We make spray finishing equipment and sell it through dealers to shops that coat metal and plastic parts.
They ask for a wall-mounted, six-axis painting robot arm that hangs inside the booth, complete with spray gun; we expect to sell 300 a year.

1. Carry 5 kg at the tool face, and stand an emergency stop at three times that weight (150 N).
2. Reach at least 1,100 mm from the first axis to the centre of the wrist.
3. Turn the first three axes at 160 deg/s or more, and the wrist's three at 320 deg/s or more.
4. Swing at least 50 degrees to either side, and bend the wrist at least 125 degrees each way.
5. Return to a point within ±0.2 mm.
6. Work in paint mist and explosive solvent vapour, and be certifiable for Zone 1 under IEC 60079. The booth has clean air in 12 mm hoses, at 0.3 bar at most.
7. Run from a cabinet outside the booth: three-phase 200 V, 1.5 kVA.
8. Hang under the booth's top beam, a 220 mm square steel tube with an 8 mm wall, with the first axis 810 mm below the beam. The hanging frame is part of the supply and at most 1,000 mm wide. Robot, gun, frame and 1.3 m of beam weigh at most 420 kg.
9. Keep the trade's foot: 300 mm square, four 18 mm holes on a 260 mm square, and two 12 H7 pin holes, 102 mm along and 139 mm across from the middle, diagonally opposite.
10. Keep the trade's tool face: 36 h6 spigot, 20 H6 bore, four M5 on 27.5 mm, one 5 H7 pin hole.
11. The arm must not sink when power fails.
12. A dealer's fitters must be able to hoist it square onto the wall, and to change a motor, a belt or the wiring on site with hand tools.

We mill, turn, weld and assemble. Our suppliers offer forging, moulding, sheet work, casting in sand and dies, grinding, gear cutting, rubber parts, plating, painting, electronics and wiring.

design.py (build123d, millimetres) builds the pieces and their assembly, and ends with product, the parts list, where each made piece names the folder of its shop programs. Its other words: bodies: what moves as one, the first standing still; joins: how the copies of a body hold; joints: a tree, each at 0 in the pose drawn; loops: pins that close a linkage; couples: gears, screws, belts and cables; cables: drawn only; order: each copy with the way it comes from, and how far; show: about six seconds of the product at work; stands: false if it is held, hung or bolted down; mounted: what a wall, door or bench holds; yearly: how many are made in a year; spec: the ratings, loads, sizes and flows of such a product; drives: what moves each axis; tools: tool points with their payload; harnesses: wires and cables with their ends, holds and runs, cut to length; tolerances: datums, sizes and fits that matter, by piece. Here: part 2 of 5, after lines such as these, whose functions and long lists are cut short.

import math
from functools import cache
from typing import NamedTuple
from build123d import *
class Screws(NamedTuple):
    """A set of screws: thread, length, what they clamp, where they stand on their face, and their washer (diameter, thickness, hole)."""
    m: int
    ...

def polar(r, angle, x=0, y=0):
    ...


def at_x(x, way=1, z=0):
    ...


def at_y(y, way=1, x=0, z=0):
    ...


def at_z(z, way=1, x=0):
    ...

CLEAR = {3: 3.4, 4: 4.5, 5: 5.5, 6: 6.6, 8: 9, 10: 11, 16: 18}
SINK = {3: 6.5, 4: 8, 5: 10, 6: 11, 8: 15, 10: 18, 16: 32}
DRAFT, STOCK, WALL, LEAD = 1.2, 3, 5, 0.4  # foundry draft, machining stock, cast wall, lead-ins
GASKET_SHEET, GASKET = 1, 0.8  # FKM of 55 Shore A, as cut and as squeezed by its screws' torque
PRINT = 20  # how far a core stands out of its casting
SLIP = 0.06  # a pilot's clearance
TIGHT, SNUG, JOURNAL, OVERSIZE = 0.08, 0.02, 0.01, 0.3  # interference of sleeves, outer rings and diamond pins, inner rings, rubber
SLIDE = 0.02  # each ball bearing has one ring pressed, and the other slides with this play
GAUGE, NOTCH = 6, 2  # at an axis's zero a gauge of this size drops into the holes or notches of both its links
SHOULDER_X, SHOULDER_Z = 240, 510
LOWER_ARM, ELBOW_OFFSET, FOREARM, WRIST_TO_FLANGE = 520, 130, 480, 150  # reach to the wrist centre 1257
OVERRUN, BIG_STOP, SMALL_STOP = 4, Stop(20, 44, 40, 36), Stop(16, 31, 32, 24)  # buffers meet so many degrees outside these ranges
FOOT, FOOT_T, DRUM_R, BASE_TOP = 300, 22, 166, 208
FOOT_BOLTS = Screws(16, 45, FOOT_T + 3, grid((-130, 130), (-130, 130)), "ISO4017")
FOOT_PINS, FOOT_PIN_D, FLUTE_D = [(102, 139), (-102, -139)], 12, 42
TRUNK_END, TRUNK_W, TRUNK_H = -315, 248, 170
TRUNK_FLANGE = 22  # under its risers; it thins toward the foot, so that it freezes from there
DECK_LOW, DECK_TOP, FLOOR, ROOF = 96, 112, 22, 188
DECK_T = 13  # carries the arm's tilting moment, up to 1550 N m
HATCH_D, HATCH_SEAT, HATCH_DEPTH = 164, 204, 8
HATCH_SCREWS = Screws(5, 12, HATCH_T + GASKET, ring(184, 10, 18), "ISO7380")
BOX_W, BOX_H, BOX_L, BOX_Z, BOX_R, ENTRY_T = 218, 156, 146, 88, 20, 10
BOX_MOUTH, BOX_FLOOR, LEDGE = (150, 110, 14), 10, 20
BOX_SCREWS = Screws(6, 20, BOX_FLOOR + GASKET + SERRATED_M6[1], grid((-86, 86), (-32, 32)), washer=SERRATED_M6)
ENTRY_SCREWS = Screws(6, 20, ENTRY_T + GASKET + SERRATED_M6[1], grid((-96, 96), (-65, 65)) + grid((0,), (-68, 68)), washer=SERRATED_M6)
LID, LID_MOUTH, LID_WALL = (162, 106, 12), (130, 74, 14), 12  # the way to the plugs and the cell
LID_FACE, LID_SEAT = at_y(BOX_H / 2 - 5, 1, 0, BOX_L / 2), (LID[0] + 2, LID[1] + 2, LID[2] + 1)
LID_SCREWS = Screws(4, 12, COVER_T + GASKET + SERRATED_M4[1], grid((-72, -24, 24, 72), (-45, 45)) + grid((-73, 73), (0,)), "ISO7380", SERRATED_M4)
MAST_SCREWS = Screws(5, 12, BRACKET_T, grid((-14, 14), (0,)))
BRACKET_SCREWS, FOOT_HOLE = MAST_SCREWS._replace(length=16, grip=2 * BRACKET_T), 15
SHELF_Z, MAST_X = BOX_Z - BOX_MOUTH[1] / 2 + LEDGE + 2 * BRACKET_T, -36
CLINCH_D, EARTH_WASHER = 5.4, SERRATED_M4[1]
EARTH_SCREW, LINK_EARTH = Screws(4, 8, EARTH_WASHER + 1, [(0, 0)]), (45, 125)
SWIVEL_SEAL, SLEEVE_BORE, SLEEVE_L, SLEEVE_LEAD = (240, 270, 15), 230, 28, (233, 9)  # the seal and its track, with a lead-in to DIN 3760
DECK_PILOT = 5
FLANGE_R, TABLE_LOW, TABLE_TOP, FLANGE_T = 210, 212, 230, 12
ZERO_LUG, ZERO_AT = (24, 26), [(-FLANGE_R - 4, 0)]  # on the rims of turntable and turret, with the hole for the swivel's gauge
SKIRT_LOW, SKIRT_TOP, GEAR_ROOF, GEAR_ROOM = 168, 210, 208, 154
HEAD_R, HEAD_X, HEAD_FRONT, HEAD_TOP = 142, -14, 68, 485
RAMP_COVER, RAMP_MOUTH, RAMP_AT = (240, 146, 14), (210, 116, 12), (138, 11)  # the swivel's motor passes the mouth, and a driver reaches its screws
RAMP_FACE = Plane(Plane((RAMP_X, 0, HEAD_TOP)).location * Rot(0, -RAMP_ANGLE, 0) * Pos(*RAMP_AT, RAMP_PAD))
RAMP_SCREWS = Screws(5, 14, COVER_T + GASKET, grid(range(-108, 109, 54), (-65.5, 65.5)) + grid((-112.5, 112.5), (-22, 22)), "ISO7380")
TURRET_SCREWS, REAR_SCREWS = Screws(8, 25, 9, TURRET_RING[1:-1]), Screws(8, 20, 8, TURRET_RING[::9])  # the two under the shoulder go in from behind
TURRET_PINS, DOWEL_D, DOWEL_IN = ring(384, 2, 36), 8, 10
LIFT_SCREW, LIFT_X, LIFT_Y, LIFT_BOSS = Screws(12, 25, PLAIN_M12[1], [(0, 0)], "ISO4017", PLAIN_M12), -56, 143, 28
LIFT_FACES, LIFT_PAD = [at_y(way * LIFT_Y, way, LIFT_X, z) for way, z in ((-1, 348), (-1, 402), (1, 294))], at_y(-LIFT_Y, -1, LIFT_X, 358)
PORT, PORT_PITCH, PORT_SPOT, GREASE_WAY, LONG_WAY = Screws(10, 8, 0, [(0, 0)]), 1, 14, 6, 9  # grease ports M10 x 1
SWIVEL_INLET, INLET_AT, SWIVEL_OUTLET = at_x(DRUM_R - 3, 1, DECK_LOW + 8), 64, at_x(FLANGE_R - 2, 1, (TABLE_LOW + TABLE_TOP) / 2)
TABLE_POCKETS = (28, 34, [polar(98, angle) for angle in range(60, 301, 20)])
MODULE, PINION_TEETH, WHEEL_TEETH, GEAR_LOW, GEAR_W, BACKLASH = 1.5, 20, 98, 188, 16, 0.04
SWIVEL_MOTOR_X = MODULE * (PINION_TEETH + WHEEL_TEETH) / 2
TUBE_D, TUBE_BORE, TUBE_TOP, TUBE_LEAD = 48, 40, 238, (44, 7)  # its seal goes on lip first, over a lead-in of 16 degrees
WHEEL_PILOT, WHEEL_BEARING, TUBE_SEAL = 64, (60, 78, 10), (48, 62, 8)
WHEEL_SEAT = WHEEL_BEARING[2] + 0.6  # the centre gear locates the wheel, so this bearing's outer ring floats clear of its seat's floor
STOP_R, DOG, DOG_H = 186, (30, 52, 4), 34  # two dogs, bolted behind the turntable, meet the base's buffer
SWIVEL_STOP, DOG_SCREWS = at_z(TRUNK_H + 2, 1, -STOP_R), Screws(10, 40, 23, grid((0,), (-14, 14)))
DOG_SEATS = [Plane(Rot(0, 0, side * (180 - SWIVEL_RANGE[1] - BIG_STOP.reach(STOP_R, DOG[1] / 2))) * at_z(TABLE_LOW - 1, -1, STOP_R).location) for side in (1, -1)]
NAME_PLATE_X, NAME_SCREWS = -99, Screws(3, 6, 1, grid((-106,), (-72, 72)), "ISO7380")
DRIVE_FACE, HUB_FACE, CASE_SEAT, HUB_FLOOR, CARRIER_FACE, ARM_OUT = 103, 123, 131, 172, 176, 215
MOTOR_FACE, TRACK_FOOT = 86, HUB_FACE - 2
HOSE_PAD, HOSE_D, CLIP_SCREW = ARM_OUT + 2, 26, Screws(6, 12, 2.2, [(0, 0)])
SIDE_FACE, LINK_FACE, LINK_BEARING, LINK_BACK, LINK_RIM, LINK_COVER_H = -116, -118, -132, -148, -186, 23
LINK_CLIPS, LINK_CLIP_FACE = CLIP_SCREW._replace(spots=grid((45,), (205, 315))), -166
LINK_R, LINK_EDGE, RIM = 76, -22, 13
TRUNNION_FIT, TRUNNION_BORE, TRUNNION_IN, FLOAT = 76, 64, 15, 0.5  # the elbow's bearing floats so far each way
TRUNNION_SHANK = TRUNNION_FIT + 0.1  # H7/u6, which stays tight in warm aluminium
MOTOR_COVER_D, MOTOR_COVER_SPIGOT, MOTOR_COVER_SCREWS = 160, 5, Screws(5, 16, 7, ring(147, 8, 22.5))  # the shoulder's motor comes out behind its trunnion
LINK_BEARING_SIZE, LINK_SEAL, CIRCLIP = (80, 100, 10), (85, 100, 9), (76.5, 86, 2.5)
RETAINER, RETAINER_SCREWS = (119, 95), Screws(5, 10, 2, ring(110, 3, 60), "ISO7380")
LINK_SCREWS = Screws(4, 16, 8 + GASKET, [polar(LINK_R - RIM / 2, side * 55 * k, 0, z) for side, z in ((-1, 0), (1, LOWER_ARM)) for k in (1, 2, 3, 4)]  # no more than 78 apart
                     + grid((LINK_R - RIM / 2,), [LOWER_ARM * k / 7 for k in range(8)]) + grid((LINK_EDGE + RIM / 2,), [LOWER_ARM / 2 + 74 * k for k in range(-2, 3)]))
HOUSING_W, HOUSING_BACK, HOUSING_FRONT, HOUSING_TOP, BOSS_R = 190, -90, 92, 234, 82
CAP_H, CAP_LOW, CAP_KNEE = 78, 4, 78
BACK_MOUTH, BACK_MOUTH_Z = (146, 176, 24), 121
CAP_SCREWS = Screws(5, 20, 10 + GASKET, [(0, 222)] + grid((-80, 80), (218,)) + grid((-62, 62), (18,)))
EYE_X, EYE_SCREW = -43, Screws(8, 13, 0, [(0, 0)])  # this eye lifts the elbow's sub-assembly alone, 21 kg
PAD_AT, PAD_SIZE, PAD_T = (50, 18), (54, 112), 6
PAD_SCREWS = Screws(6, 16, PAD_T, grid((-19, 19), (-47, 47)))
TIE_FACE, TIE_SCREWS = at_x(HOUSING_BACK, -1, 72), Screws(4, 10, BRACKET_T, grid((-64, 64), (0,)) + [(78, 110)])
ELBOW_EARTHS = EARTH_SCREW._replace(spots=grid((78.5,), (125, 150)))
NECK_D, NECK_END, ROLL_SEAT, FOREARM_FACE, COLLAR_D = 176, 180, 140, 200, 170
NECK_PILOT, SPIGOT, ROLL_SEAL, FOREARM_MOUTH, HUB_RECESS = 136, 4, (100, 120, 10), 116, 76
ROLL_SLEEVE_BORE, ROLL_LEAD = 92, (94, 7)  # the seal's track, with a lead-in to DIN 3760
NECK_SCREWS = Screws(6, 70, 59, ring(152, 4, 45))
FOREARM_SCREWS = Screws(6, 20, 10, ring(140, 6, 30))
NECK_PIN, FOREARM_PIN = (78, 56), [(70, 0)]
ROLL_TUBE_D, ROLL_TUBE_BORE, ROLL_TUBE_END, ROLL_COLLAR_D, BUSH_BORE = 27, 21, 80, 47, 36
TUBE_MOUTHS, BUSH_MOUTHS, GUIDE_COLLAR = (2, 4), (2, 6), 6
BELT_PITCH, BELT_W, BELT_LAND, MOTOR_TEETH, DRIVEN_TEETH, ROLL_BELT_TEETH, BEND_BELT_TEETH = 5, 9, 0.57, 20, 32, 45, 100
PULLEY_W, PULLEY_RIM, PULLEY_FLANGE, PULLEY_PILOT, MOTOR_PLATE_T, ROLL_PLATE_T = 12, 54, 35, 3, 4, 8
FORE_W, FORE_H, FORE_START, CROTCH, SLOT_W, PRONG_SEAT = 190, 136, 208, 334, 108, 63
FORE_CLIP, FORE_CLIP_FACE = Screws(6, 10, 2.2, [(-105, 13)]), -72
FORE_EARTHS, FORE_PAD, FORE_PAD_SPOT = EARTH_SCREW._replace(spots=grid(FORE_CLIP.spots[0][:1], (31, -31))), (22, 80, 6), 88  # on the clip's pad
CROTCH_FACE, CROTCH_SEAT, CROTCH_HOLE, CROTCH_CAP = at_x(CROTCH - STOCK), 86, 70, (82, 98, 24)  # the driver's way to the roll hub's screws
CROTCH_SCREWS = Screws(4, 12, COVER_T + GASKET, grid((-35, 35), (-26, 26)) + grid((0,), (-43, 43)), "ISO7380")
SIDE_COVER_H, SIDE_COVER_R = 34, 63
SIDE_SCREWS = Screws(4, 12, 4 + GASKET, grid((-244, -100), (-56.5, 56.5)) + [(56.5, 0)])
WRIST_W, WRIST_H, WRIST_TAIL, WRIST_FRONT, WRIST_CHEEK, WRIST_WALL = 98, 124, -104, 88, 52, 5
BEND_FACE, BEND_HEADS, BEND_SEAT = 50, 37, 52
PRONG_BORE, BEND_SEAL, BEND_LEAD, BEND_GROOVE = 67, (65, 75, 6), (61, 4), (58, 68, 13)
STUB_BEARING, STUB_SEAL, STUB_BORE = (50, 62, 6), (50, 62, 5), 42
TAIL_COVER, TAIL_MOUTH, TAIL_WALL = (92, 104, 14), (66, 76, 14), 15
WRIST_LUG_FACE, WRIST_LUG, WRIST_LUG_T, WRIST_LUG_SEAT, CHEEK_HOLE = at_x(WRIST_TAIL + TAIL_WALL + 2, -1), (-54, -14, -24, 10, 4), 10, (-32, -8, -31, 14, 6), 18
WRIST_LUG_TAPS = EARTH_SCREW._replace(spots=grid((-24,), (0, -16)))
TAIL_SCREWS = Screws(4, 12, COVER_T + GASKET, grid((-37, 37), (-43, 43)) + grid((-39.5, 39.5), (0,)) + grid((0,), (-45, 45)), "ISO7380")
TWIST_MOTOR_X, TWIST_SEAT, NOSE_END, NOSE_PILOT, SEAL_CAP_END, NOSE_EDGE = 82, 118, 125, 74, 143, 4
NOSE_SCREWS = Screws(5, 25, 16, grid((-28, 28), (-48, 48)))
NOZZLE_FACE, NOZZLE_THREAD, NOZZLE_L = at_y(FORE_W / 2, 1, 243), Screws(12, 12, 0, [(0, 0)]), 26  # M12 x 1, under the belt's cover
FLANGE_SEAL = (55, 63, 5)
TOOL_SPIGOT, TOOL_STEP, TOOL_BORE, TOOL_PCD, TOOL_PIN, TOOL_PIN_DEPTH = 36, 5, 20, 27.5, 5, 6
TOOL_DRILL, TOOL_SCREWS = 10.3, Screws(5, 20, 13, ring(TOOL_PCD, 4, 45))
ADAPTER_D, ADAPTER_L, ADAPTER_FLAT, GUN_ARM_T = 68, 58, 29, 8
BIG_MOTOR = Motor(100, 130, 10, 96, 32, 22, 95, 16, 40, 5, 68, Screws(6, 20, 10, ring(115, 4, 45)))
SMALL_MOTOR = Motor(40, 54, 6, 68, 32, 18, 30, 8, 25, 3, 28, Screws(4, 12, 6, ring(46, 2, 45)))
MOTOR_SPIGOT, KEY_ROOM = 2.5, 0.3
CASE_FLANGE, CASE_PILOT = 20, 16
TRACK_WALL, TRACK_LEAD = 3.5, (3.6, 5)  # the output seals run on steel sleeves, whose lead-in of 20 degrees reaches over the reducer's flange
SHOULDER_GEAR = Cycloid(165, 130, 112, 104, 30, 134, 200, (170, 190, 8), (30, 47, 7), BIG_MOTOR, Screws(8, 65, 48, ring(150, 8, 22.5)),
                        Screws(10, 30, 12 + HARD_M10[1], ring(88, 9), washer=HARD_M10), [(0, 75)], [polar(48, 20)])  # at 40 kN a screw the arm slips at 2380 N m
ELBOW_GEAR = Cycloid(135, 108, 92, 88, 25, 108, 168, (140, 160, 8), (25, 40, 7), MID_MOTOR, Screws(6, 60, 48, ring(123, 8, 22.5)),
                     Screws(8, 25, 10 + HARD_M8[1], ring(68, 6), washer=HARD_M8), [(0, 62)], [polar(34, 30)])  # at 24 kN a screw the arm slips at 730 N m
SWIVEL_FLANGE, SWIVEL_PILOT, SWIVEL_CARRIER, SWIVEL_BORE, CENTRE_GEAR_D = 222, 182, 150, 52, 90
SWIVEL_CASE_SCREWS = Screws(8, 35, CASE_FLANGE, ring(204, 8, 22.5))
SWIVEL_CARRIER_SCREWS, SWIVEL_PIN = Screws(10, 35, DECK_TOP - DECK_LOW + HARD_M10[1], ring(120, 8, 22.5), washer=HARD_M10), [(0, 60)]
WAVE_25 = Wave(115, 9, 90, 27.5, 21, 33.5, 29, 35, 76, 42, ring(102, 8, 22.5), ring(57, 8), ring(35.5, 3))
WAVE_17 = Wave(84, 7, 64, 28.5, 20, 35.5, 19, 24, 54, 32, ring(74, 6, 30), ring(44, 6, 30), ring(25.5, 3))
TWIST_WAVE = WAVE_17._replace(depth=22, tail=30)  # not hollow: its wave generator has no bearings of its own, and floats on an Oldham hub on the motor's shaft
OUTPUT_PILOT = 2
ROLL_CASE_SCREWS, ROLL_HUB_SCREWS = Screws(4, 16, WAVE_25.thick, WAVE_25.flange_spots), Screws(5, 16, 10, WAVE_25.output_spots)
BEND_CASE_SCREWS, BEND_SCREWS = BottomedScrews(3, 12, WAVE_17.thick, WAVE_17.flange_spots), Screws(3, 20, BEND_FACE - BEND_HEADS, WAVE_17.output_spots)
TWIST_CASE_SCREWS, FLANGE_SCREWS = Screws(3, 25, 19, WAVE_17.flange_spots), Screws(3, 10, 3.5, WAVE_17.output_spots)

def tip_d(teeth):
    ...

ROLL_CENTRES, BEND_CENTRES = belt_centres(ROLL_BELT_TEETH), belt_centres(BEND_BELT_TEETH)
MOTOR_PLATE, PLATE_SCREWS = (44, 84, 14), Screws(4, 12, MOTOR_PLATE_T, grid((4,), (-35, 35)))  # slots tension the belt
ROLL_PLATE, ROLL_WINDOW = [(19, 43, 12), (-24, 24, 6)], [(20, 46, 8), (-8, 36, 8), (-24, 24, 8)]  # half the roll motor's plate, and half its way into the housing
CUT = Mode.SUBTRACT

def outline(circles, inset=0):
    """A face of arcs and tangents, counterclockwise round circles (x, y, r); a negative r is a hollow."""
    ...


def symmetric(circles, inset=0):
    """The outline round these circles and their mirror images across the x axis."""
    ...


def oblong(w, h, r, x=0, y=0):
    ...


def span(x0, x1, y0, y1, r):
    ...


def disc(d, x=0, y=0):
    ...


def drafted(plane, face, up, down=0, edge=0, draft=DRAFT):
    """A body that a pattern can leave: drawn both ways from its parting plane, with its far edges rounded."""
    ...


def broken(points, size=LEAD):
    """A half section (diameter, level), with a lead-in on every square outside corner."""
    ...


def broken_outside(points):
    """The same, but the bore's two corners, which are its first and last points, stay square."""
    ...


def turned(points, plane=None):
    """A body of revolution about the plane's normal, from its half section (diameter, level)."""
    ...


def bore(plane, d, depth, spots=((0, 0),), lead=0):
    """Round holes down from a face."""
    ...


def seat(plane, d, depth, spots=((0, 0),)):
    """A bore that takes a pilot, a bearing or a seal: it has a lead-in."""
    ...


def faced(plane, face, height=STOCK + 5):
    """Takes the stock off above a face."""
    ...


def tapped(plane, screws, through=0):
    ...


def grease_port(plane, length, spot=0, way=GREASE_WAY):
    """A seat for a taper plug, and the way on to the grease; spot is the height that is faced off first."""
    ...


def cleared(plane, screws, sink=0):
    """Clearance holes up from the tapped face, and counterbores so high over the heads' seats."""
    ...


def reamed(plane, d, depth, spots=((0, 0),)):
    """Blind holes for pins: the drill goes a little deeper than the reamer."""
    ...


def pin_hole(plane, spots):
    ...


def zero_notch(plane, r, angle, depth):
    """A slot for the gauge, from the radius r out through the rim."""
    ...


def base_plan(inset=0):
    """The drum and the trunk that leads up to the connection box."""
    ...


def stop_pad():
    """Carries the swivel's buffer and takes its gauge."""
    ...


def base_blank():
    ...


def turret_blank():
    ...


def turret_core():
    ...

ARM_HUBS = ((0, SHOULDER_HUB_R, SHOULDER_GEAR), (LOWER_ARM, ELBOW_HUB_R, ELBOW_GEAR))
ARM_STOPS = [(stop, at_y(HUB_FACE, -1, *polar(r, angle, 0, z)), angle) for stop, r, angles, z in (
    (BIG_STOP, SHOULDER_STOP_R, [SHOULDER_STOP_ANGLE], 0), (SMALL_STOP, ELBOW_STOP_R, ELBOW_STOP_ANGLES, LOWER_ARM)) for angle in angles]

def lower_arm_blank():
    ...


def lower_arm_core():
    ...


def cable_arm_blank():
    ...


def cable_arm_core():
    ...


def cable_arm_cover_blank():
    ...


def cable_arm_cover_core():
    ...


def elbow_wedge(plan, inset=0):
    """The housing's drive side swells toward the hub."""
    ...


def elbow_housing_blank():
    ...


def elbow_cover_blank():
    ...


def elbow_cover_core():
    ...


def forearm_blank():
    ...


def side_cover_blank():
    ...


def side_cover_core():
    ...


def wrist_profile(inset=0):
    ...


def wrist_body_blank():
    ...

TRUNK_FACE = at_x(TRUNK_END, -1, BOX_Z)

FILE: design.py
LEDGE_FACE = at_x(TRUNK_END, -1, SHELF_Z - FOOT_HOLE)
WINDOW_FACE = Plane((HOUSING_FRONT, 0, ELBOW_OFFSET - ROLL_CENTRES), x_dir=(0, 0, 1), z_dir=(1, 0, 0))


@cache
def base_core():
    with BuildPart() as core:
        add(drafted(Plane.XY.offset(DECK_LOW + 8), base_plan(WALL + 2), TRUNK_H - DECK_LOW - 8 - WALL, DECK_LOW + 2, edge=4))
        for spot in FOOT_BOLTS.spots[:2]:
            add(drafted(at_z(TRUNK_H), disc(FLUTE_D + 2 * WALL + 2, *spot), 0, TRUNK_H), mode=CUT)
        add(drafted(Plane.XY.offset(TRUNK_H - 20), disc(2 * DRUM_R - 24), ROOF - TRUNK_H + 20, edge=5))
        add(drafted(at_z(TRUNK_H), oblong(2 * TRUNK_FLANGE, FOOT, 8, TRUNK_END), 0, TRUNK_H, draft=2), mode=CUT)  # flange for the box
        add(drafted(Plane.XY.offset(DECK_LOW + 8), disc(2 * DRUM_R), DECK_T / 2, DECK_T / 2), mode=CUT)  # deck
        add(drafted(Plane.XY.offset(DECK_LOW + 8), disc(SWIVEL_CARRIER + 14), 10 + STOCK, 10, edge=2), mode=CUT)
        add(drafted(Plane.XY.offset(DECK_LOW + 8), span(INLET_AT, DRUM_R + 10, -11, 11, 4), 9.5, 9.5, edge=2), mode=CUT)  # rib for the grease's way
        add(drafted(SWIVEL_STOP, stop_pad(), 0, BIG_STOP.depth + 9, edge=3), mode=CUT)  # socket of the stop pin, and its rib
        add(drafted(SWIVEL_STOP, oblong(8, TRUNK_W + 20, 3), 0, 32, edge=2), mode=CUT)
        add(drafted(Plane.XY, disc(HATCH_SEAT + 16), FLOOR, edge=4), mode=CUT)
        add(drafted(Plane.XY.offset(FLOOR + 5), disc(HATCH_D), 0, 30))
        add(drafted(Plane.XY.offset(HATCH_DEPTH - STOCK), disc(HATCH_SEAT - 2 * STOCK), 0, 43))
        add(drafted(Plane.XY.offset(ROOF - 10), disc(SWIVEL_SEAL[1] - 14), 65))
        extrude(TRUNK_FACE.offset(-30) * oblong(BOX_MOUTH[0], BOX_MOUTH[1] - LEDGE, BOX_MOUTH[2], 0, LEDGE / 2), 50)
    return core.part


def box_rim(inset=0):
    return oblong(BOX_W - 2 * inset, BOX_H - 2 * inset, BOX_R - inset)


BOX_PARTING = at_z(BOX_L + STOCK)


def connection_box_blank():
    return drafted(BOX_PARTING, box_rim(), 0, BOX_L + 2 * STOCK)


def connection_box_core():
    with BuildPart() as core:
        add(drafted(BOX_PARTING, box_rim(WALL + 1), 0, BOX_L + STOCK - BOX_FLOOR - 1, edge=4))
        for spot in ENTRY_SCREWS.spots:  # bosses for the entry plate's screws
            add(drafted(BOX_PARTING.offset(1), disc(22, *spot), 0, 30, edge=6, draft=2), mode=CUT)
        extrude(LID_FACE.offset(-LID_WALL) * (oblong(LID[0] + 12, LID[1] + 12, 18) - oblong(LID_MOUTH[0] - 4, LID_MOUTH[1] - 4, 12)), 20, mode=CUT)  # frame of the lid
        add(drafted(BOX_PARTING, box_rim(WALL), PRINT, draft=3))
        add(drafted(at_z(BOX_FLOOR + 2), oblong(BOX_MOUTH[0] + 2, BOX_MOUTH[1] + 2, BOX_MOUTH[2]), 0, 15 + PRINT, draft=2))
    return core.part


@cache
def turntable_blank():
    skirt, top = SLEEVE_BORE + 5, TABLE_TOP + STOCK
    with BuildPart() as blank:
        add(turned([(44, top), (2 * FLANGE_R, top), (2 * FLANGE_R - 1, TABLE_LOW + 2), (2 * FLANGE_R - 5, TABLE_LOW), (2 * DRUM_R + 30, TABLE_LOW), (2 * DRUM_R + 18, TABLE_LOW + 7),
                    (skirt + 14, TABLE_LOW + 7), (skirt + 3, TABLE_LOW + 1), (skirt, SKIRT_LOW - STOCK), (SWIVEL_PILOT - 5, SKIRT_LOW - STOCK), (SWIVEL_PILOT - 7, GEAR_LOW - 5),
                    (GEAR_ROOM - 3, GEAR_LOW - 5), (GEAR_ROOM - 5, GEAR_ROOF - STOCK), (46, GEAR_ROOF - STOCK)]))
        for x, y in BIG_MOTOR.screws.spots[::3]:  # keep the motor's outer threads blind
            add(drafted(at_z(TABLE_TOP), disc(36, SWIVEL_MOTOR_X + x - 8, 0.94 * y), 0, TABLE_TOP - TABLE_LOW, draft=3))
        for face in DOG_SEATS:
            add(drafted(face.offset(-12), oblong(DOG[0] + 4, DOG[1] + 4, 6), 12 + STOCK, draft=3))
        add(drafted(at_z(top), span(SLEEVE_BORE / 2 - 4, FLANGE_R - 4, -12, 12, 3), 0, top - TABLE_LOW, draft=3))  # rib for the grease's way
        add(drafted(at_z(top), oblong(*ZERO_LUG, 3, -FLANGE_R), 0, top - TABLE_LOW))
    return blank.part


@cache
def elbow_housing_core():
    side, top = HOUSING_W / 2 - WALL, HOUSING_TOP - WALL - 1
    with BuildPart() as core:
        add(drafted(Plane.XZ, span(HOUSING_BACK + 15, HOUSING_FRONT - 18, 4, top, 16), side, side, edge=12))
        add(drafted(Plane.XZ, disc(2 * BOSS_R - 2), side, DRIVE_FACE - 21, edge=5))
        add(elbow_wedge(span(-38, 64, -180, -94, 10), WALL + 1))
        for x0, x1 in ((HOUSING_BACK, EYE_X + 12), (PAD_AT[0] - 29, HOUSING_FRONT)):  # ribs under the pads
            add(drafted(Plane.XZ, span(x0, x1, top - 13, top + 20, 6), 100, 100, draft=0), mode=CUT)
        add(drafted(Plane.XZ, span(HOUSING_BACK, HOUSING_BACK + 16, 4, 31, 5), 100, 100, draft=0), mode=CUT)  # keeps the cover's lower threads blind
        add(drafted(at_y(DRIVE_FACE, -1), disc(ELBOW_GEAR.flange + 6), 21, edge=4), mode=CUT)  # ring for the reducer's screws
        add(drafted(at_y(60), disc(ELBOW_GEAR.housing_bore - 5), 80))
        add(drafted(at_y(-70, -1), disc(TRUNNION_FIT - 5), 80))
        with BuildSketch(at_x(HOUSING_BACK + 30, -1)):
            add(oblong(*BACK_MOUTH, 0, BACK_MOUTH_Z))
            for y, _ in TIE_SCREWS.spots:
                add(oblong(40, 20, 8, y + math.copysign(11, y), TIE_FACE.origin.Z), mode=CUT)
        extrude(amount=58)
        with BuildSketch(WINDOW_FACE.offset(-30)):
            add(disc(NECK_PILOT - 2 * STOCK, ROLL_CENTRES))
            add(symmetric(ROLL_WINDOW, STOCK))
        extrude(amount=58)
    return core.part


@cache
def forearm_core():
    chamber = span(FOREARM_FACE + 19, CROTCH - 11, 13 - FORE_W / 2, FORE_W / 2 - 15, 12)
    with BuildPart() as core:
        for way, start in ((-1, FORE_START + 18), (1, CROTCH + 12)):  # pockets of the prongs
            r = SIDE_COVER_R - RIM
            pocket = outline([(FOREARM, 0, r), (start + 10, r - 10, 10), (start + 10, 10 - r, 10)])
            add(drafted(at_y(way * (PRONG_SEAT + 32), way), pocket, 30, 30, edge=4, draft=0))
            r = FORE_H / 2 - WALL - 1  # behind the rim the wall is thin
            add(drafted(at_y(way * (PRONG_SEAT + 10.5), way), outline([(FOREARM, 0, r), (start + 14, r - 12, 12), (start + 14, 12 - r, 12)]), 7, 7, edge=4, draft=0))
        add(drafted(at_y(-PRONG_SEAT, -1, FOREARM), oblong(*FORE_PAD, FORE_CLIP.spots[0][0]), STOCK - FORE_CLIP_FACE - PRONG_SEAT, draft=3), mode=CUT)
        add(drafted(Plane.XY, chamber, FORE_H / 2 - WALL, FORE_H / 2 - WALL, edge=6))
        extrude(at_y(70, 1, FOREARM - BEND_CENTRES) * oblong(62, 48, 8, -5), 55)  # the bend motor's window
        extrude(at_x(FOREARM_FACE + 30, -1) * disc(FOREARM_MOUTH - 2 * STOCK), 65)
        extrude(at_x(CROTCH - 20) * disc(CROTCH_HOLE - 2 * STOCK), 45)
        for spot in CROTCH_SCREWS.spots:  # bosses keep these threads blind
            add(drafted(CROTCH_FACE, disc(14, *spot), 0, 15, edge=2, draft=3), mode=CUT)
    return core.part


@cache
def wrist_body_core():
    side = WRIST_W / 2 - WRIST_WALL
    with BuildPart() as core:
        add(drafted(Plane.XZ, wrist_profile(WRIST_WALL), side, side, edge=9))
        add(drafted(Plane.XZ, span(WRIST_TAIL + TAIL_WALL, WRIST_FRONT - 15, -100, 100, 5), 60, 60), mode=Mode.INTERSECT)
        for way, d, depth in ((1, 86, WRIST_CHEEK - BEND_HEADS + STOCK), (-1, 74, 13)):
            add(drafted(at_y(way * WRIST_CHEEK, -way), disc(d), depth, draft=3), mode=CUT)
        add(drafted(at_y(-30, -1), disc(STUB_BEARING[1] - 8), 50))
        extrude(at_x(WRIST_FRONT - 25) * disc(NOSE_PILOT - 2 * STOCK), 55)
        extrude(at_x(WRIST_TAIL + 20, -1) * oblong(*TAIL_MOUTH), 45)
        add(drafted(WRIST_LUG_FACE, span(*WRIST_LUG), STOCK, WRIST_LUG_T, draft=0), mode=CUT)
    return core.part


# ---------------------------------------------------------------- castings, machined
# The outside edges that milling leaves are broken 0.5 by hand before painting, and drawn sharp
STOP_SPOT, INLET_WAY = (62, -9), SWIVEL_INLET.origin.X - INLET_AT + GREASE_WAY / 2
# The shelf's earth strap is screwed to the flange inside, and the booth's bonding lead to the trunk outside
BASE_EARTHS, EARTH_SPOT = [Plane(LEDGE_FACE.location * Pos(-62, 0)), Plane((TRUNK_END + 11, 96, TRUNK_H - EARTH_WASHER))], 12


def make_base():
    with BuildPart() as base:
        add(base_blank())
        add(base_core(), mode=CUT)
        split(bisect_by=Plane.XY)
        split(bisect_by=at_z(BASE_TOP), keep=Keep.BOTTOM)
        split(bisect_by=TRUNK_FACE, keep=Keep.BOTTOM)
        seat(at_z(BASE_TOP), *SWIVEL_SEAL[1:])
        bore(at_z(DECK_TOP + DECK_PILOT), SWIVEL_CARRIER + SLIP, DECK_PILOT, lead=2)  # pilot of the reducer
        pin_hole(at_z(DECK_TOP), SWIVEL_PIN)
        bore(at_z(DECK_TOP), GREASE_WAY, DECK_TOP - SWIVEL_INLET.origin.Z, [(INLET_AT, 0)])
        grease_port(SWIVEL_INLET, INLET_WAY, STOCK, LONG_WAY)
        faced(SWIVEL_STOP, disc(*STOP_SPOT))
        reamed(SWIVEL_STOP, BIG_STOP.pin, BIG_STOP.depth)
        pin_hole(at_z(SWIVEL_STOP.origin.Z), ZERO_AT)
        faced(BASE_EARTHS[1], disc(EARTH_SPOT))
        for face in BASE_EARTHS:
            tapped(face, EARTH_SCREW)
        bore(at_z(DECK_TOP), TUBE_D, 30)
        cleared(at_z(DECK_TOP, -1), SWIVEL_CARRIER_SCREWS, sink=4)
        bore(at_z(DECK_LOW), TUBE_D + 12, 4)
        bore(at_z(0, -1), HATCH_SEAT, HATCH_DEPTH)
        tapped(at_z(HATCH_DEPTH, -1), HATCH_SCREWS)
        bore(at_z(FOOT_T), CLEAR[FOOT_BOLTS.m], FOOT_T, FOOT_BOLTS.spots)
        bore(at_z(FOOT_T + 4), SINK[FOOT_BOLTS.m], 4, FOOT_BOLTS.spots)
        bore(at_z(FOOT_T + 4), FOOT_PIN_D, FOOT_T + 4, FOOT_PINS)
        tapped(TRUNK_FACE, BOX_SCREWS)
        tapped(LEDGE_FACE, BRACKET_SCREWS)
    return base.part


def make_connection_box():
    with BuildPart() as box:
        add(connection_box_blank())
        add(connection_box_core(), mode=CUT)
        split(bisect_by=Plane.XY)
        split(bisect_by=at_z(BOX_L), keep=Keep.BOTTOM)
        cleared(at_z(-GASKET), BOX_SCREWS, sink=3)
        tapped(at_z(BOX_L), ENTRY_SCREWS)
        faced(LID_FACE, oblong(*LID_SEAT))
        faced(LID_FACE, oblong(*LID_MOUTH), -LID_WALL - 1)
        tapped(LID_FACE, LID_SCREWS)
    return box.part


SWIVEL_MOTOR_FACE, PINION_ROOM = at_z(TABLE_TOP, 1, SWIVEL_MOTOR_X), 40
OUTLET_WAY, DOG_SPOT = SWIVEL_OUTLET.origin.X - SWIVEL_MOTOR_X - PINION_ROOM / 2 + 1, 68
MAST_TAPS = MAST_SCREWS._replace(spots=[(MAST_X - FOOT_HOLE, y) for y, _ in MAST_SCREWS.spots])
TABLE_EARTH = Plane((-10, 50, TABLE_TOP))


def make_turntable():
    top, skirt = at_z(TABLE_TOP), at_z(SKIRT_LOW, -1)
    with BuildPart() as table:
        add(turntable_blank())
        split(bisect_by=top, keep=Keep.BOTTOM)
        split(bisect_by=skirt, keep=Keep.BOTTOM)
        add(turned([(SLEEVE_BORE + TIGHT - 2, SKIRT_LOW), (SWIVEL_SEAL[1], SKIRT_LOW), (SWIVEL_SEAL[1], SKIRT_TOP), (SLEEVE_BORE + TIGHT, SKIRT_TOP), (SLEEVE_BORE + TIGHT, SKIRT_LOW + 1)]), mode=CUT)  # seat of the sleeve
        seat(skirt, SWIVEL_PILOT + SLIP, GEAR_LOW - 2 - SKIRT_LOW)
        bore(skirt, GEAR_ROOM, GEAR_ROOF - SKIRT_LOW)
        seat(at_z(GEAR_ROOF, -1), WHEEL_BEARING[1] + SLIDE, WHEEL_SEAT)
        bore(at_z(GEAR_ROOF, -1), 70, WHEEL_SEAT + 1)
        bore(top, TUBE_D + 6, 30)
        seat(top, *TUBE_SEAL[1:])
        seat(SWIVEL_MOTOR_FACE, BIG_MOTOR.pilot, MOTOR_SPIGOT + 0.5)
        bore(SWIVEL_MOTOR_FACE, PINION_ROOM, TABLE_TOP - GEAR_LOW + 3)
        tapped(SWIVEL_MOTOR_FACE, BIG_MOTOR.screws)
        tapped(top, MAST_TAPS)
        tapped(TABLE_EARTH, EARTH_SCREW)
        tapped(top, TURRET_SCREWS, through=20)
        cleared(at_z(TABLE_TOP, -1), REAR_SCREWS, sink=12)
        bore(top, DOWEL_D, 20, TURRET_PINS)
        tapped(skirt, SWIVEL_CASE_SCREWS)
        bore(top, GAUGE, 20, ZERO_AT)
        for face in DOG_SEATS:
            faced(face, disc(DOG_SPOT))
            tapped(face, DOG_SCREWS, through=20)
        bore(top, *TABLE_POCKETS)
        grease_port(SWIVEL_OUTLET, OUTLET_WAY, STOCK, LONG_WAY)
    return table.part


SHOULDER_DRIVE, SHOULDER_SIDE = at_y(DRIVE_FACE, 1, SHOULDER_X, SHOULDER_Z), at_y(SIDE_FACE, -1, SHOULDER_X, SHOULDER_Z)
MOTOR_COVER_FACE = at_y(-DRIVE_FACE, -1, SHOULDER_X, SHOULDER_Z)
NAME_FACE, RAMP_SEAT, LIFT_SEAT = at_z(HEAD_TOP - 2.5), (RAMP_COVER[0] + 6, RAMP_COVER[1] + 14, 11), (-34, 34, -100, 76, 9)


def name_plate_face(grow=0):
    with BuildSketch() as plate:
        add(disc(2 * (HEAD_R - 14 + grow), HEAD_X))
        split(bisect_by=Plane.YZ.offset(NAME_PLATE_X + grow), keep=Keep.BOTTOM)
        fillet(plate.vertices(), 5 + grow)
    return plate.face()


def make_turret():
    with BuildPart() as turret:
        add(turret_blank())
        add(turret_core(), mode=CUT)
        split(bisect_by=at_z(TABLE_TOP))
        cleared(at_z(TABLE_TOP), TURRET_SCREWS, sink=10)
        tapped(at_z(TABLE_TOP, -1), REAR_SCREWS, through=20)
        bore(at_z(TABLE_TOP + 20), DOWEL_D, 20, TURRET_PINS)
        seat(SHOULDER_DRIVE, SHOULDER_GEAR.housing_bore, 30)
        tapped(SHOULDER_DRIVE, SHOULDER_GEAR.case_screws)
        faced(SHOULDER_DRIVE, disc(SHOULDER_GEAR.ring_d + 4), 20)
        pin_hole(SHOULDER_DRIVE, SHOULDER_GEAR.case_pin)
        faced(MOTOR_COVER_FACE, disc(MOTOR_COVER_D + 6))
        seat(MOTOR_COVER_FACE, SHOULDER_GEAR.housing_bore, 19)
        tapped(MOTOR_COVER_FACE, MOTOR_COVER_SCREWS)
        bore(at_z(TABLE_TOP + 20), GAUGE, 20, ZERO_AT)
        faced(RAMP_FACE, oblong(*RAMP_SEAT))
        tapped(RAMP_FACE, RAMP_SCREWS)
        faced(LIFT_PAD, span(*LIFT_SEAT))
        faced(LIFT_FACES[2], disc(LIFT_BOSS + 2))
        for face in LIFT_FACES:
            tapped(face, LIFT_SCREW)
        faced(NAME_FACE, name_plate_face(1))
        tapped(NAME_FACE, NAME_SCREWS)
    return turret.part


ARM_PORTS = (at_y(HOSE_PAD, 1, -17), at_y(ARM_OUT - 20, 1, 0, LOWER_ARM))  # grease inlets
HUB_NOTCHES = [(at_y(HUB_FACE, -1, 0, z), gear.ring_d / 2 - NOTCH, 180, 8) for z, _, gear in ARM_HUBS]
ARM_EARTH = at_y(HOSE_PAD, 1, -4, -20)
BEARING_FACES = [at_y(LINK_BEARING - LINK_BEARING_SIZE[2], -1, 0, z) for z in (0, LOWER_ARM)]

def make_lower_arm():
    with BuildPart() as arm:
        add(lower_arm_blank())
        add(lower_arm_core(), mode=CUT)
        split(bisect_by=at_y(HUB_FACE))
        for z, _, gear in ARM_HUBS:
            mouth = at_y(HUB_FACE, -1, 0, z)
            seat(mouth, *gear.seal[1:])
            bore(mouth, gear.seal[0] + 2, HUB_FLOOR - HUB_FACE)
            seat(at_y(HUB_FLOOR, -1, 0, z), gear.carrier + SLIP, CARRIER_FACE - HUB_FLOOR)
            cleared(at_y(CARRIER_FACE, 1, 0, z), gear.carrier_screws, sink=40)
            pin_hole(at_y(CARRIER_FACE, -1, 0, z), turned_over(gear.carrier_pin))
        for notch in HUB_NOTCHES:
            zero_notch(*notch)
        for stop, face, _ in ARM_STOPS:
            seat(face, stop.pin, stop.depth)
        for port in ARM_PORTS:
            grease_port(port, 22, STOCK, LONG_WAY)
        faced(at_y(HOSE_PAD), disc(64))
        tapped(at_y(HOSE_PAD), CLIP_SCREW)
        tapped(ARM_EARTH, EARTH_SCREW)
    return arm.part


def make_cable_arm():
    rim = at_y(LINK_RIM, -1)
    with BuildPart() as arm:
        add(cable_arm_blank())
        add(cable_arm_core(), mode=CUT)
        split(bisect_by=rim, keep=Keep.BOTTOM)
        split(bisect_by=at_y(LINK_FACE), keep=Keep.BOTTOM)
        for z in (0, LOWER_ARM):
            seat(at_y(LINK_FACE, 1, 0, z), *LINK_SEAL[1:])
            bore(at_y(LINK_FACE, 1, 0, z), 94, 30)
        for face in BEARING_FACES:
            faced(face, disc(RETAINER[0] + 1), 30)
            seat(face, LINK_BEARING_SIZE[1] - SNUG, LINK_BEARING_SIZE[2])
        tapped(BEARING_FACES[0], RETAINER_SCREWS)
        tapped(at_y(LINK_CLIP_FACE, -1, *LINK_EARTH), EARTH_SCREW)
        for x, z in [*LINK_CLIPS.spots, LINK_EARTH]:
            faced(at_y(LINK_CLIP_FACE, -1), span(x - 36, x + 12, z - 18, z + 18, 6))
        tapped(at_y(LINK_CLIP_FACE, -1), LINK_CLIPS)
        tapped(rim, LINK_SCREWS)
    return arm.part


def cover(blank, core, screws):
    """A cast cover: its rim is milled flat, and its screws lie sunk."""
    with BuildPart() as lid:
        add(blank)
        add(core, mode=CUT)
        split(bisect_by=Plane.XY)
        cleared(at_z(-GASKET), screws, sink=CAP_H)
    return lid.part


def make_cable_arm_cover():
    return cover(cable_arm_cover_blank(), cable_arm_cover_core(), LINK_SCREWS)


def make_elbow_cover():
    return cover(elbow_cover_blank(), elbow_cover_core(), CAP_SCREWS)


def make_side_cover():
    return cover(side_cover_blank(), side_cover_core(), SIDE_SCREWS)


NECK_FACE, BACK_FACE, PAD_FACE = at_x(HOUSING_FRONT, 1, ELBOW_OFFSET), at_x(HOUSING_BACK, -1), Plane((*PAD_AT, HOUSING_TOP + 3))
EYE_FACE = at_z(HOUSING_TOP + 3, 1, EYE_X)


def make_elbow_housing():
    with BuildPart() as housing:
        add(elbow_housing_blank())
        add(elbow_housing_core(), mode=CUT)
        for face in (NECK_FACE, BACK_FACE, PAD_FACE, at_y(SIDE_FACE, -1)):
            split(bisect_by=face, keep=Keep.BOTTOM)
        faced(at_y(DRIVE_FACE), disc(ELBOW_GEAR.ring_d + 2), 20)
        seat(at_y(DRIVE_FACE), ELBOW_GEAR.housing_bore, 24)
        tapped(at_y(DRIVE_FACE), ELBOW_GEAR.case_screws)
        seat(at_y(SIDE_FACE, -1), TRUNNION_FIT, 30)
        seat(NECK_FACE, NECK_PILOT, 21)
        faced(WINDOW_FACE, symmetric(ROLL_WINDOW), -21)
        tapped(NECK_FACE, NECK_SCREWS)
        pin_hole(NECK_FACE, [polar(NECK_PIN[0], NECK_PIN[1] + 90)])
        pin_hole(at_y(DRIVE_FACE), ELBOW_GEAR.case_pin)
        tapped(BACK_FACE, CAP_SCREWS)
        tapped(TIE_FACE, TIE_SCREWS)
        tapped(BACK_FACE, ELBOW_EARTHS)
        tapped(PAD_FACE, PAD_SCREWS)
        tapped(EYE_FACE, EYE_SCREW)
    return housing.part


BEND_MOTOR_FACE = at_y(FORE_W / 2, 1, FOREARM - BEND_CENTRES)
PRONG_NOTCH, WRIST_NOTCH = (at_y(-FORE_W / 2, -1, FOREARM), FORE_H / 2 - NOTCH, 0, 12), (at_y(-WRIST_W / 2, -1), WRIST_FRONT - 12, 0, NOTCH)


def make_forearm():
    collar = at_x(FOREARM_FACE, -1)
    with BuildPart() as arm:
        add(forearm_blank())
        add(forearm_core(), mode=CUT)
        split(bisect_by=collar, keep=Keep.BOTTOM)
        seat(collar, FOREARM_MOUTH, 21)
        tapped(collar, FOREARM_SCREWS)
        pin_hole(collar, [(-x, y) for x, y in FOREARM_PIN])
        bore(at_x(CROTCH - 14, -1), CROTCH_HOLE, 16)
        faced(CROTCH_FACE, oblong(CROTCH_SEAT, 2 * FORE_H, 10))
        tapped(CROTCH_FACE, CROTCH_SCREWS)
        for way in (1, -1):
            side, ledge = at_y(way * FORE_W / 2, way, FOREARM), at_y(way * PRONG_SEAT, way, FOREARM)
            split(bisect_by=side, keep=Keep.BOTTOM)
            tapped(side, SIDE_SCREWS)
            faced(ledge, disc(WAVE_17.flange + 4))
            seat(ledge, PRONG_BORE, 11)
            tapped(ledge, BEND_CASE_SCREWS)
        tapped(BEND_MOTOR_FACE, PLATE_SCREWS)
        tapped(NOZZLE_FACE, NOZZLE_THREAD, through=18)
        zero_notch(*PRONG_NOTCH)
        pad = at_y(FORE_CLIP_FACE, -1, FOREARM)
        faced(pad, disc(FORE_PAD_SPOT, FORE_CLIP.spots[0][0]))
        tapped(pad, FORE_CLIP)
        tapped(pad, FORE_EARTHS)
    return arm.part


BEND_SEAL_DEPTH = WRIST_CHEEK - BEND_FACE + BEND_SEAL[2]
CHEEK_GROOVE = [(BEND_GROOVE[0], 0), (BEND_GROOVE[0], -BEND_GROOVE[2]), (BEND_GROOVE[1], -BEND_GROOVE[2]), (BEND_GROOVE[1], -BEND_SEAL_DEPTH), (BEND_SEAL[1], -BEND_SEAL_DEPTH),
                (BEND_SEAL[1], -LEAD), (BEND_SEAL[1] + 2 * LEAD, 0)]


def make_wrist_body():
    front, tail, right, left = at_x(WRIST_FRONT), at_x(WRIST_TAIL, -1), at_y(WRIST_CHEEK), at_y(-WRIST_CHEEK, -1)
    with BuildPart() as wrist:
        add(wrist_body_blank())
        add(wrist_body_core(), mode=CUT)
        for face in (front, tail, right, left):
            split(bisect_by=face, keep=Keep.BOTTOM)
        seat(front, NOSE_PILOT, 18)
        tapped(front, NOSE_SCREWS)
        tapped(tail, TAIL_SCREWS)
        faced(WRIST_LUG_FACE, span(*WRIST_LUG_SEAT))
        tapped(WRIST_LUG_FACE, WRIST_LUG_TAPS, through=WRIST_LUG_T)
        add(turned(CHEEK_GROOVE, right), mode=CUT)
        seat(right, WAVE_17.output + SLIP, OUTPUT_PILOT)
        cleared(at_y(BEND_FACE, -1), BEND_SCREWS)
        faced(at_y(BEND_HEADS, -1), disc(BEND_SEAT))
        seat(left, STUB_BEARING[1] - SNUG, STUB_BEARING[2] + STUB_SEAL[2])
        bore(left, STUB_BEARING[1] - 4, 15)
        bore(right, CHEEK_HOLE, 15)
        zero_notch(*WRIST_NOTCH)
    return wrist.part


def nose_face():
    return oblong(WRIST_W, WRIST_H - 2, 15)


def make_wrist_nose():
    """Carries the twist reducer in front and its motor behind; z is the distance from the bend axis."""
    front, back = at_z(NOSE_END), at_z(TWIST_MOTOR_X, -1)
    with BuildPart() as nose:
        extrude(at_z(WRIST_FRONT) * nose_face(), NOSE_END - WRIST_FRONT)
        chamfer(nose.edges().group_by(Axis.Z)[-1], NOSE_EDGE)
        extrude(at_z(TWIST_MOTOR_X) * disc(NOSE_PILOT - SLIP), WRIST_FRONT - TWIST_MOTOR_X)
        chamfer(nose.edges().group_by(Axis.Z)[0], LEAD)
        seat(front, WAVE_17.flange + 1, NOSE_END - TWIST_SEAT)
        seat(at_z(TWIST_SEAT), TWIST_WAVE.body, TWIST_WAVE.depth + 0.5)
        bore(front, WAVE_17.input + 4, NOSE_END - TWIST_MOTOR_X - 4)
        seat(back, SMALL_MOTOR.pilot, 5)
        tapped(at_z(TWIST_SEAT), TWIST_CASE_SCREWS)
        tapped(back, SMALL_MOTOR.screws)
        cleared(at_z(WRIST_FRONT), NOSE_SCREWS, sink=25)
    return nose.part


def make_stop_dog():
    with BuildPart() as dog:
        extrude(oblong(*DOG), DOG_H)
        cleared(Plane.XY, DOG_SCREWS, sink=DOG_H)
    return dog.part


# ---------------------------------------------------------------- turned pieces: half sections (diameter, level)
def motor_flange_section(gear):
    """Levels as along y."""
    spigot, gears, sleeve = gear.housing_bore - SLIP, CASE_SEAT - CASE_PILOT - 1, gear.seal[0] - 2 * TRACK_WALL + TIGHT
    return broken([(gear.motor.pilot, MOTOR_FACE), (spigot, MOTOR_FACE), (spigot, DRIVE_FACE), (gear.flange + 16, DRIVE_FACE), (gear.ring_d, DRIVE_FACE + 10), (gear.ring_d, TRACK_FOOT),
                   (sleeve, TRACK_FOOT), (sleeve, CASE_SEAT), (gear.pilot, CASE_SEAT), (gear.pilot, gears), (gear.gears, gears), (gear.gears, DRIVE_FACE),
                   (gear.input_seal[1], DRIVE_FACE), (gear.input_seal[1], DRIVE_FACE - gear.input_seal[2]), (gear.hub + 5, DRIVE_FACE - gear.input_seal[2]),
                   (gear.hub + 5, MOTOR_FACE + 3), (gear.motor.pilot, MOTOR_FACE + 3)])


def track_section(gear):
    """The sleeve on a motor flange."""
    track, nose = gear.seal[0], gear.flange + 0.2
    fit, tip = track - 2 * TRACK_WALL, CASE_SEAT + TRACK_LEAD[1]
    return [(fit, TRACK_FOOT + LEAD), (fit + 2 * LEAD, TRACK_FOOT), (track - 2 * LEAD, TRACK_FOOT), (track, TRACK_FOOT + LEAD), (track, CASE_SEAT), (track - TRACK_LEAD[0], tip),
            (nose, tip), (nose, CASE_SEAT - 0.5), (fit, CASE_SEAT - 0.5)]


ROLL_FACE, TWIST_FACE = ROLL_SEAT + WAVE_25.face, TWIST_SEAT + WAVE_17.face
TRACK, CLIP_AT = SIDE_FACE - LINK_BEARING, SIDE_FACE - LINK_BEARING + LINK_BEARING_SIZE[2]
PINION_TOP, PINION_HUB, PINION_SET, PINION_SCREW = TABLE_TOP - MOTOR_SPIGOT - 1.5, 26, 217, Screws(5, 6, 0, [(0, 0)], "ISO4026")
CENTRE_TUBE = broken([(TUBE_BORE + 4, DECK_LOW - 4), (TUBE_D + 10, DECK_LOW - 4), (TUBE_D + 10, DECK_LOW), (TUBE_D + TIGHT, DECK_LOW), (TUBE_D + TIGHT, DECK_TOP), (TUBE_D - SLIP, DECK_TOP + 2),
                      (TUBE_D - SLIP, TUBE_TOP - TUBE_LEAD[1]), (TUBE_LEAD[0], TUBE_TOP), (TUBE_BORE + 2, TUBE_TOP), (TUBE_BORE, TUBE_TOP - 3), (TUBE_BORE, DECK_LOW - 1)])
SWIVEL_WHEEL = broken([(SWIVEL_BORE, GEAR_LOW - 3), (WHEEL_PILOT - SLIP, GEAR_LOW - 3), (WHEEL_PILOT - SLIP, GEAR_LOW), (MODULE * (WHEEL_TEETH + 2), GEAR_LOW), (MODULE * (WHEEL_TEETH + 2), GEAR_LOW + GEAR_W),
                       (65, GEAR_LOW + GEAR_W), (65, GEAR_ROOF), (WHEEL_BEARING[0] + JOURNAL, GEAR_ROOF), (WHEEL_BEARING[0] + JOURNAL, GEAR_ROOF + WHEEL_BEARING[2]), (SWIVEL_BORE, GEAR_ROOF + WHEEL_BEARING[2])])
SWIVEL_PINION = broken([(BIG_MOTOR.shaft, GEAR_LOW - 1), (MODULE * (PINION_TEETH + 2), GEAR_LOW - 1), (MODULE * (PINION_TEETH + 2), GEAR_LOW + GEAR_W + 1), (PINION_HUB, GEAR_LOW + GEAR_W + 1),
                        (PINION_HUB, PINION_TOP), (BIG_MOTOR.shaft, PINION_TOP)])
SEAL_SLEEVE = broken([(SLEEVE_BORE, 0), (SLEEVE_LEAD[0], 0), (SWIVEL_SEAL[0], SLEEVE_LEAD[1]), (SWIVEL_SEAL[0], SLEEVE_L), (SLEEVE_BORE, SLEEVE_L)])
TRUNNION_SEAT, STUB_SEAT_D = LINK_BEARING_SIZE[0] - SLIDE, STUB_BEARING[0] - SLIDE
TRUNNION, ELBOW_TRUNNION = [broken([(TRUNNION_BORE + 6, -TRUNNION_IN), (TRUNNION_SHANK, -TRUNNION_IN), (TRUNNION_SHANK, 0), (LINK_SEAL[0], 0), (LINK_SEAL[0], TRACK - 3),
                                    (LINK_SEAL[0] - 2, TRACK - play), (TRUNNION_SEAT, TRACK - play), (TRUNNION_SEAT, CLIP_AT + 7), (TRUNNION_BORE + 6, CLIP_AT + 7), (TRUNNION_BORE, CLIP_AT + 3),
                                    (TRUNNION_BORE, 4 - TRUNNION_IN)]) for play in (0, FLOAT)]
MOTOR_COVER_T = -SIDE_FACE - DRIVE_FACE
MOTOR_COVER = broken([(TRUNNION_FIT, -MOTOR_COVER_SPIGOT), (SHOULDER_GEAR.housing_bore - SLIP, -MOTOR_COVER_SPIGOT), (SHOULDER_GEAR.housing_bore - SLIP, 0), (MOTOR_COVER_D, 0),
                      (MOTOR_COVER_D, MOTOR_COVER_T), (TRUNNION_FIT, MOTOR_COVER_T)])
NECK = broken([(WAVE_25.body, HOUSING_FRONT - SPIGOT), (NECK_PILOT - SLIP, HOUSING_FRONT - SPIGOT), (NECK_PILOT - SLIP, HOUSING_FRONT), (NECK_D, HOUSING_FRONT), (NECK_D, HOUSING_FRONT + 24),
               (COLLAR_D, NECK_END - 20), (COLLAR_D, NECK_END), (ROLL_SEAL[1], NECK_END), (ROLL_SEAL[1], NECK_END - ROLL_SEAL[2]), (WAVE_25.flange + 2, NECK_END - ROLL_SEAL[2]),
               (WAVE_25.flange + 2, ROLL_SEAT), (WAVE_25.body, ROLL_SEAT)])
HUB_END, HUB_WEB = ROLL_FACE - OUTPUT_PILOT, ROLL_FACE + ROLL_HUB_SCREWS.grip
ROLL_HUB = broken([(ROLL_TUBE_D, ROLL_FACE), (WAVE_25.output + SLIP, ROLL_FACE), (WAVE_25.output + SLIP, HUB_END), (ROLL_SLEEVE_BORE + TIGHT, HUB_END),
                   (ROLL_SLEEVE_BORE + TIGHT, NECK_END + 2), (COLLAR_D, NECK_END + 2), (COLLAR_D, FOREARM_FACE), (FOREARM_MOUTH - SLIP, FOREARM_FACE), (FOREARM_MOUTH - SLIP, FOREARM_FACE + SPIGOT),
                   (HUB_RECESS, FOREARM_FACE + SPIGOT), (HUB_RECESS, HUB_WEB), (ROLL_TUBE_D, HUB_WEB)])
ROLL_SLEEVE = broken([(ROLL_SLEEVE_BORE, HUB_END), (ROLL_LEAD[0], HUB_END), (ROLL_SEAL[0], HUB_END + ROLL_LEAD[1]), (ROLL_SEAL[0], NECK_END + 2), (ROLL_SLEEVE_BORE, NECK_END + 2)])
ROLL_TUBE = broken_outside([(ROLL_TUBE_BORE, ROLL_TUBE_END), (ROLL_TUBE_D - 0.4, ROLL_TUBE_END), (ROLL_TUBE_D - 0.4, ROLL_FACE - 1), (ROLL_TUBE_D - SLIP, ROLL_FACE), (ROLL_TUBE_D - SLIP, HUB_WEB),
                            (ROLL_COLLAR_D, HUB_WEB), (ROLL_COLLAR_D, HUB_WEB + GUIDE_COLLAR), (ROLL_TUBE_BORE, HUB_WEB + GUIDE_COLLAR)])
STUB_L = PRONG_SEAT - WRIST_CHEEK + STUB_SEAL[2] + STUB_BEARING[2]
WRIST_STUB = broken([(STUB_BORE, -STUB_L), (STUB_SEAT_D, -STUB_L), (STUB_SEAT_D, -8), (PRONG_BORE - SLIP, -8), (PRONG_BORE - SLIP, 0), (WAVE_17.flange, 0),
                     (WAVE_17.flange, WAVE_17.thick), (STUB_BORE, WAVE_17.thick)])
STUB_BUSH = broken_outside([(BUSH_BORE, -STUB_L - BUSH_MOUTHS[0]), (STUB_BORE - 0.2, -STUB_L - BUSH_MOUTHS[0]), (STUB_BORE - 0.2, WAVE_17.thick), (PRONG_BORE, WAVE_17.thick),
                            (PRONG_BORE, WAVE_17.thick + GUIDE_COLLAR), (BUSH_BORE, WAVE_17.thick + GUIDE_COLLAR)])
BEND_NOSE, BEND_TRACK, BEND_SLEEVE_BORE = BEND_FACE + 3, BEND_FACE - BEND_SEAL[2], WAVE_17.body - SLIDE
BEND_SLEEVE = broken([(BEND_GROOVE[0] + 1, BEND_TRACK - BEND_LEAD[1]), (BEND_LEAD[0], BEND_TRACK - BEND_LEAD[1]), (BEND_SEAL[0], BEND_TRACK), (BEND_SEAL[0], BEND_FACE + 1),
                      (PRONG_BORE - SLIP, BEND_FACE + 1), (PRONG_BORE - SLIP, PRONG_SEAT - 0.5), (BEND_SLEEVE_BORE, PRONG_SEAT - 0.5), (BEND_SLEEVE_BORE, BEND_NOSE), (BEND_GROOVE[0] + 1, BEND_NOSE)])
SEAL_CAP = broken([(WAVE_17.body, NOSE_END), (WAVE_17.flange, NOSE_END), (WAVE_17.flange, SEAL_CAP_END), (FLANGE_SEAL[1], SEAL_CAP_END), (FLANGE_SEAL[1], TWIST_FACE), (58, TWIST_FACE),
                   (58, TWIST_FACE - 2), (WAVE_17.body, TWIST_FACE - 2)])
TOOL_FLANGE = broken([(0, TWIST_FACE - OUTPUT_PILOT), (WAVE_17.shaft + 5 - SLIP, TWIST_FACE - OUTPUT_PILOT), (WAVE_17.shaft + 5 - SLIP, TWIST_FACE), (FLANGE_SEAL[0], TWIST_FACE),
                      (FLANGE_SEAL[0], WRIST_TO_FLANGE - TOOL_STEP), (TOOL_SPIGOT, WRIST_TO_FLANGE - TOOL_STEP), (TOOL_SPIGOT, WRIST_TO_FLANGE), (TOOL_BORE, WRIST_TO_FLANGE),
                      (TOOL_BORE, WRIST_TO_FLANGE - TOOL_STEP), (0, WRIST_TO_FLANGE - TOOL_STEP)])
GUN_ADAPTER = broken([(TOOL_BORE - 4, 0), (TOOL_SPIGOT + SLIP, 0), (TOOL_SPIGOT + SLIP, -3.5), (ADAPTER_D, -3.5), (ADAPTER_D, ADAPTER_L), (38, ADAPTER_L), (38, TOOL_SCREWS.grip), (TOOL_BORE - 4, TOOL_SCREWS.grip)])


def pulley_section(unit):
    """A driven pulley: z = 0 seats on the reducer's input, and the rim keeps the belt."""
    tip = tip_d(DRIVEN_TEETH)
    return broken([(unit.bore, 0), (unit.input + SLIP, 0), (unit.input + SLIP, -PULLEY_PILOT), (PULLEY_RIM, -PULLEY_PILOT), (PULLEY_RIM, 0.5), (tip, 0.5), (tip, PULLEY_W), (unit.bore, PULLEY_W)])


def grease_outlet(gear):
    """In the flange's rim, and how far it is to the gears."""
    r = (gear.ring_d - PORT_SPOT) / 2
    return at_x(r, 1, DRIVE_FACE + 9), r - gear.gears / 2 + 1


def flange_notch(gear):
    return at_z(DRIVE_FACE, -1), gear.ring_d / 2 - NOTCH, 180, HUB_FACE - DRIVE_FACE - 1


def motor_flange(gear):
    with BuildPart() as flange:
        add(turned(motor_flange_section(gear)))
        cleared(at_z(DRIVE_FACE), gear.case_screws)
        tapped(at_z(MOTOR_FACE, -1), gear.motor.screws)
        grease_port(*grease_outlet(gear), spot=PORT_SPOT)
        pin_hole(at_z(DRIVE_FACE, -1), turned_over(gear.case_pin))
        zero_notch(*flange_notch(gear))
    return flange.part


def make_shoulder_motor_flange():
    return motor_flange(SHOULDER_GEAR)


def make_elbow_motor_flange():
    return motor_flange(ELBOW_GEAR)
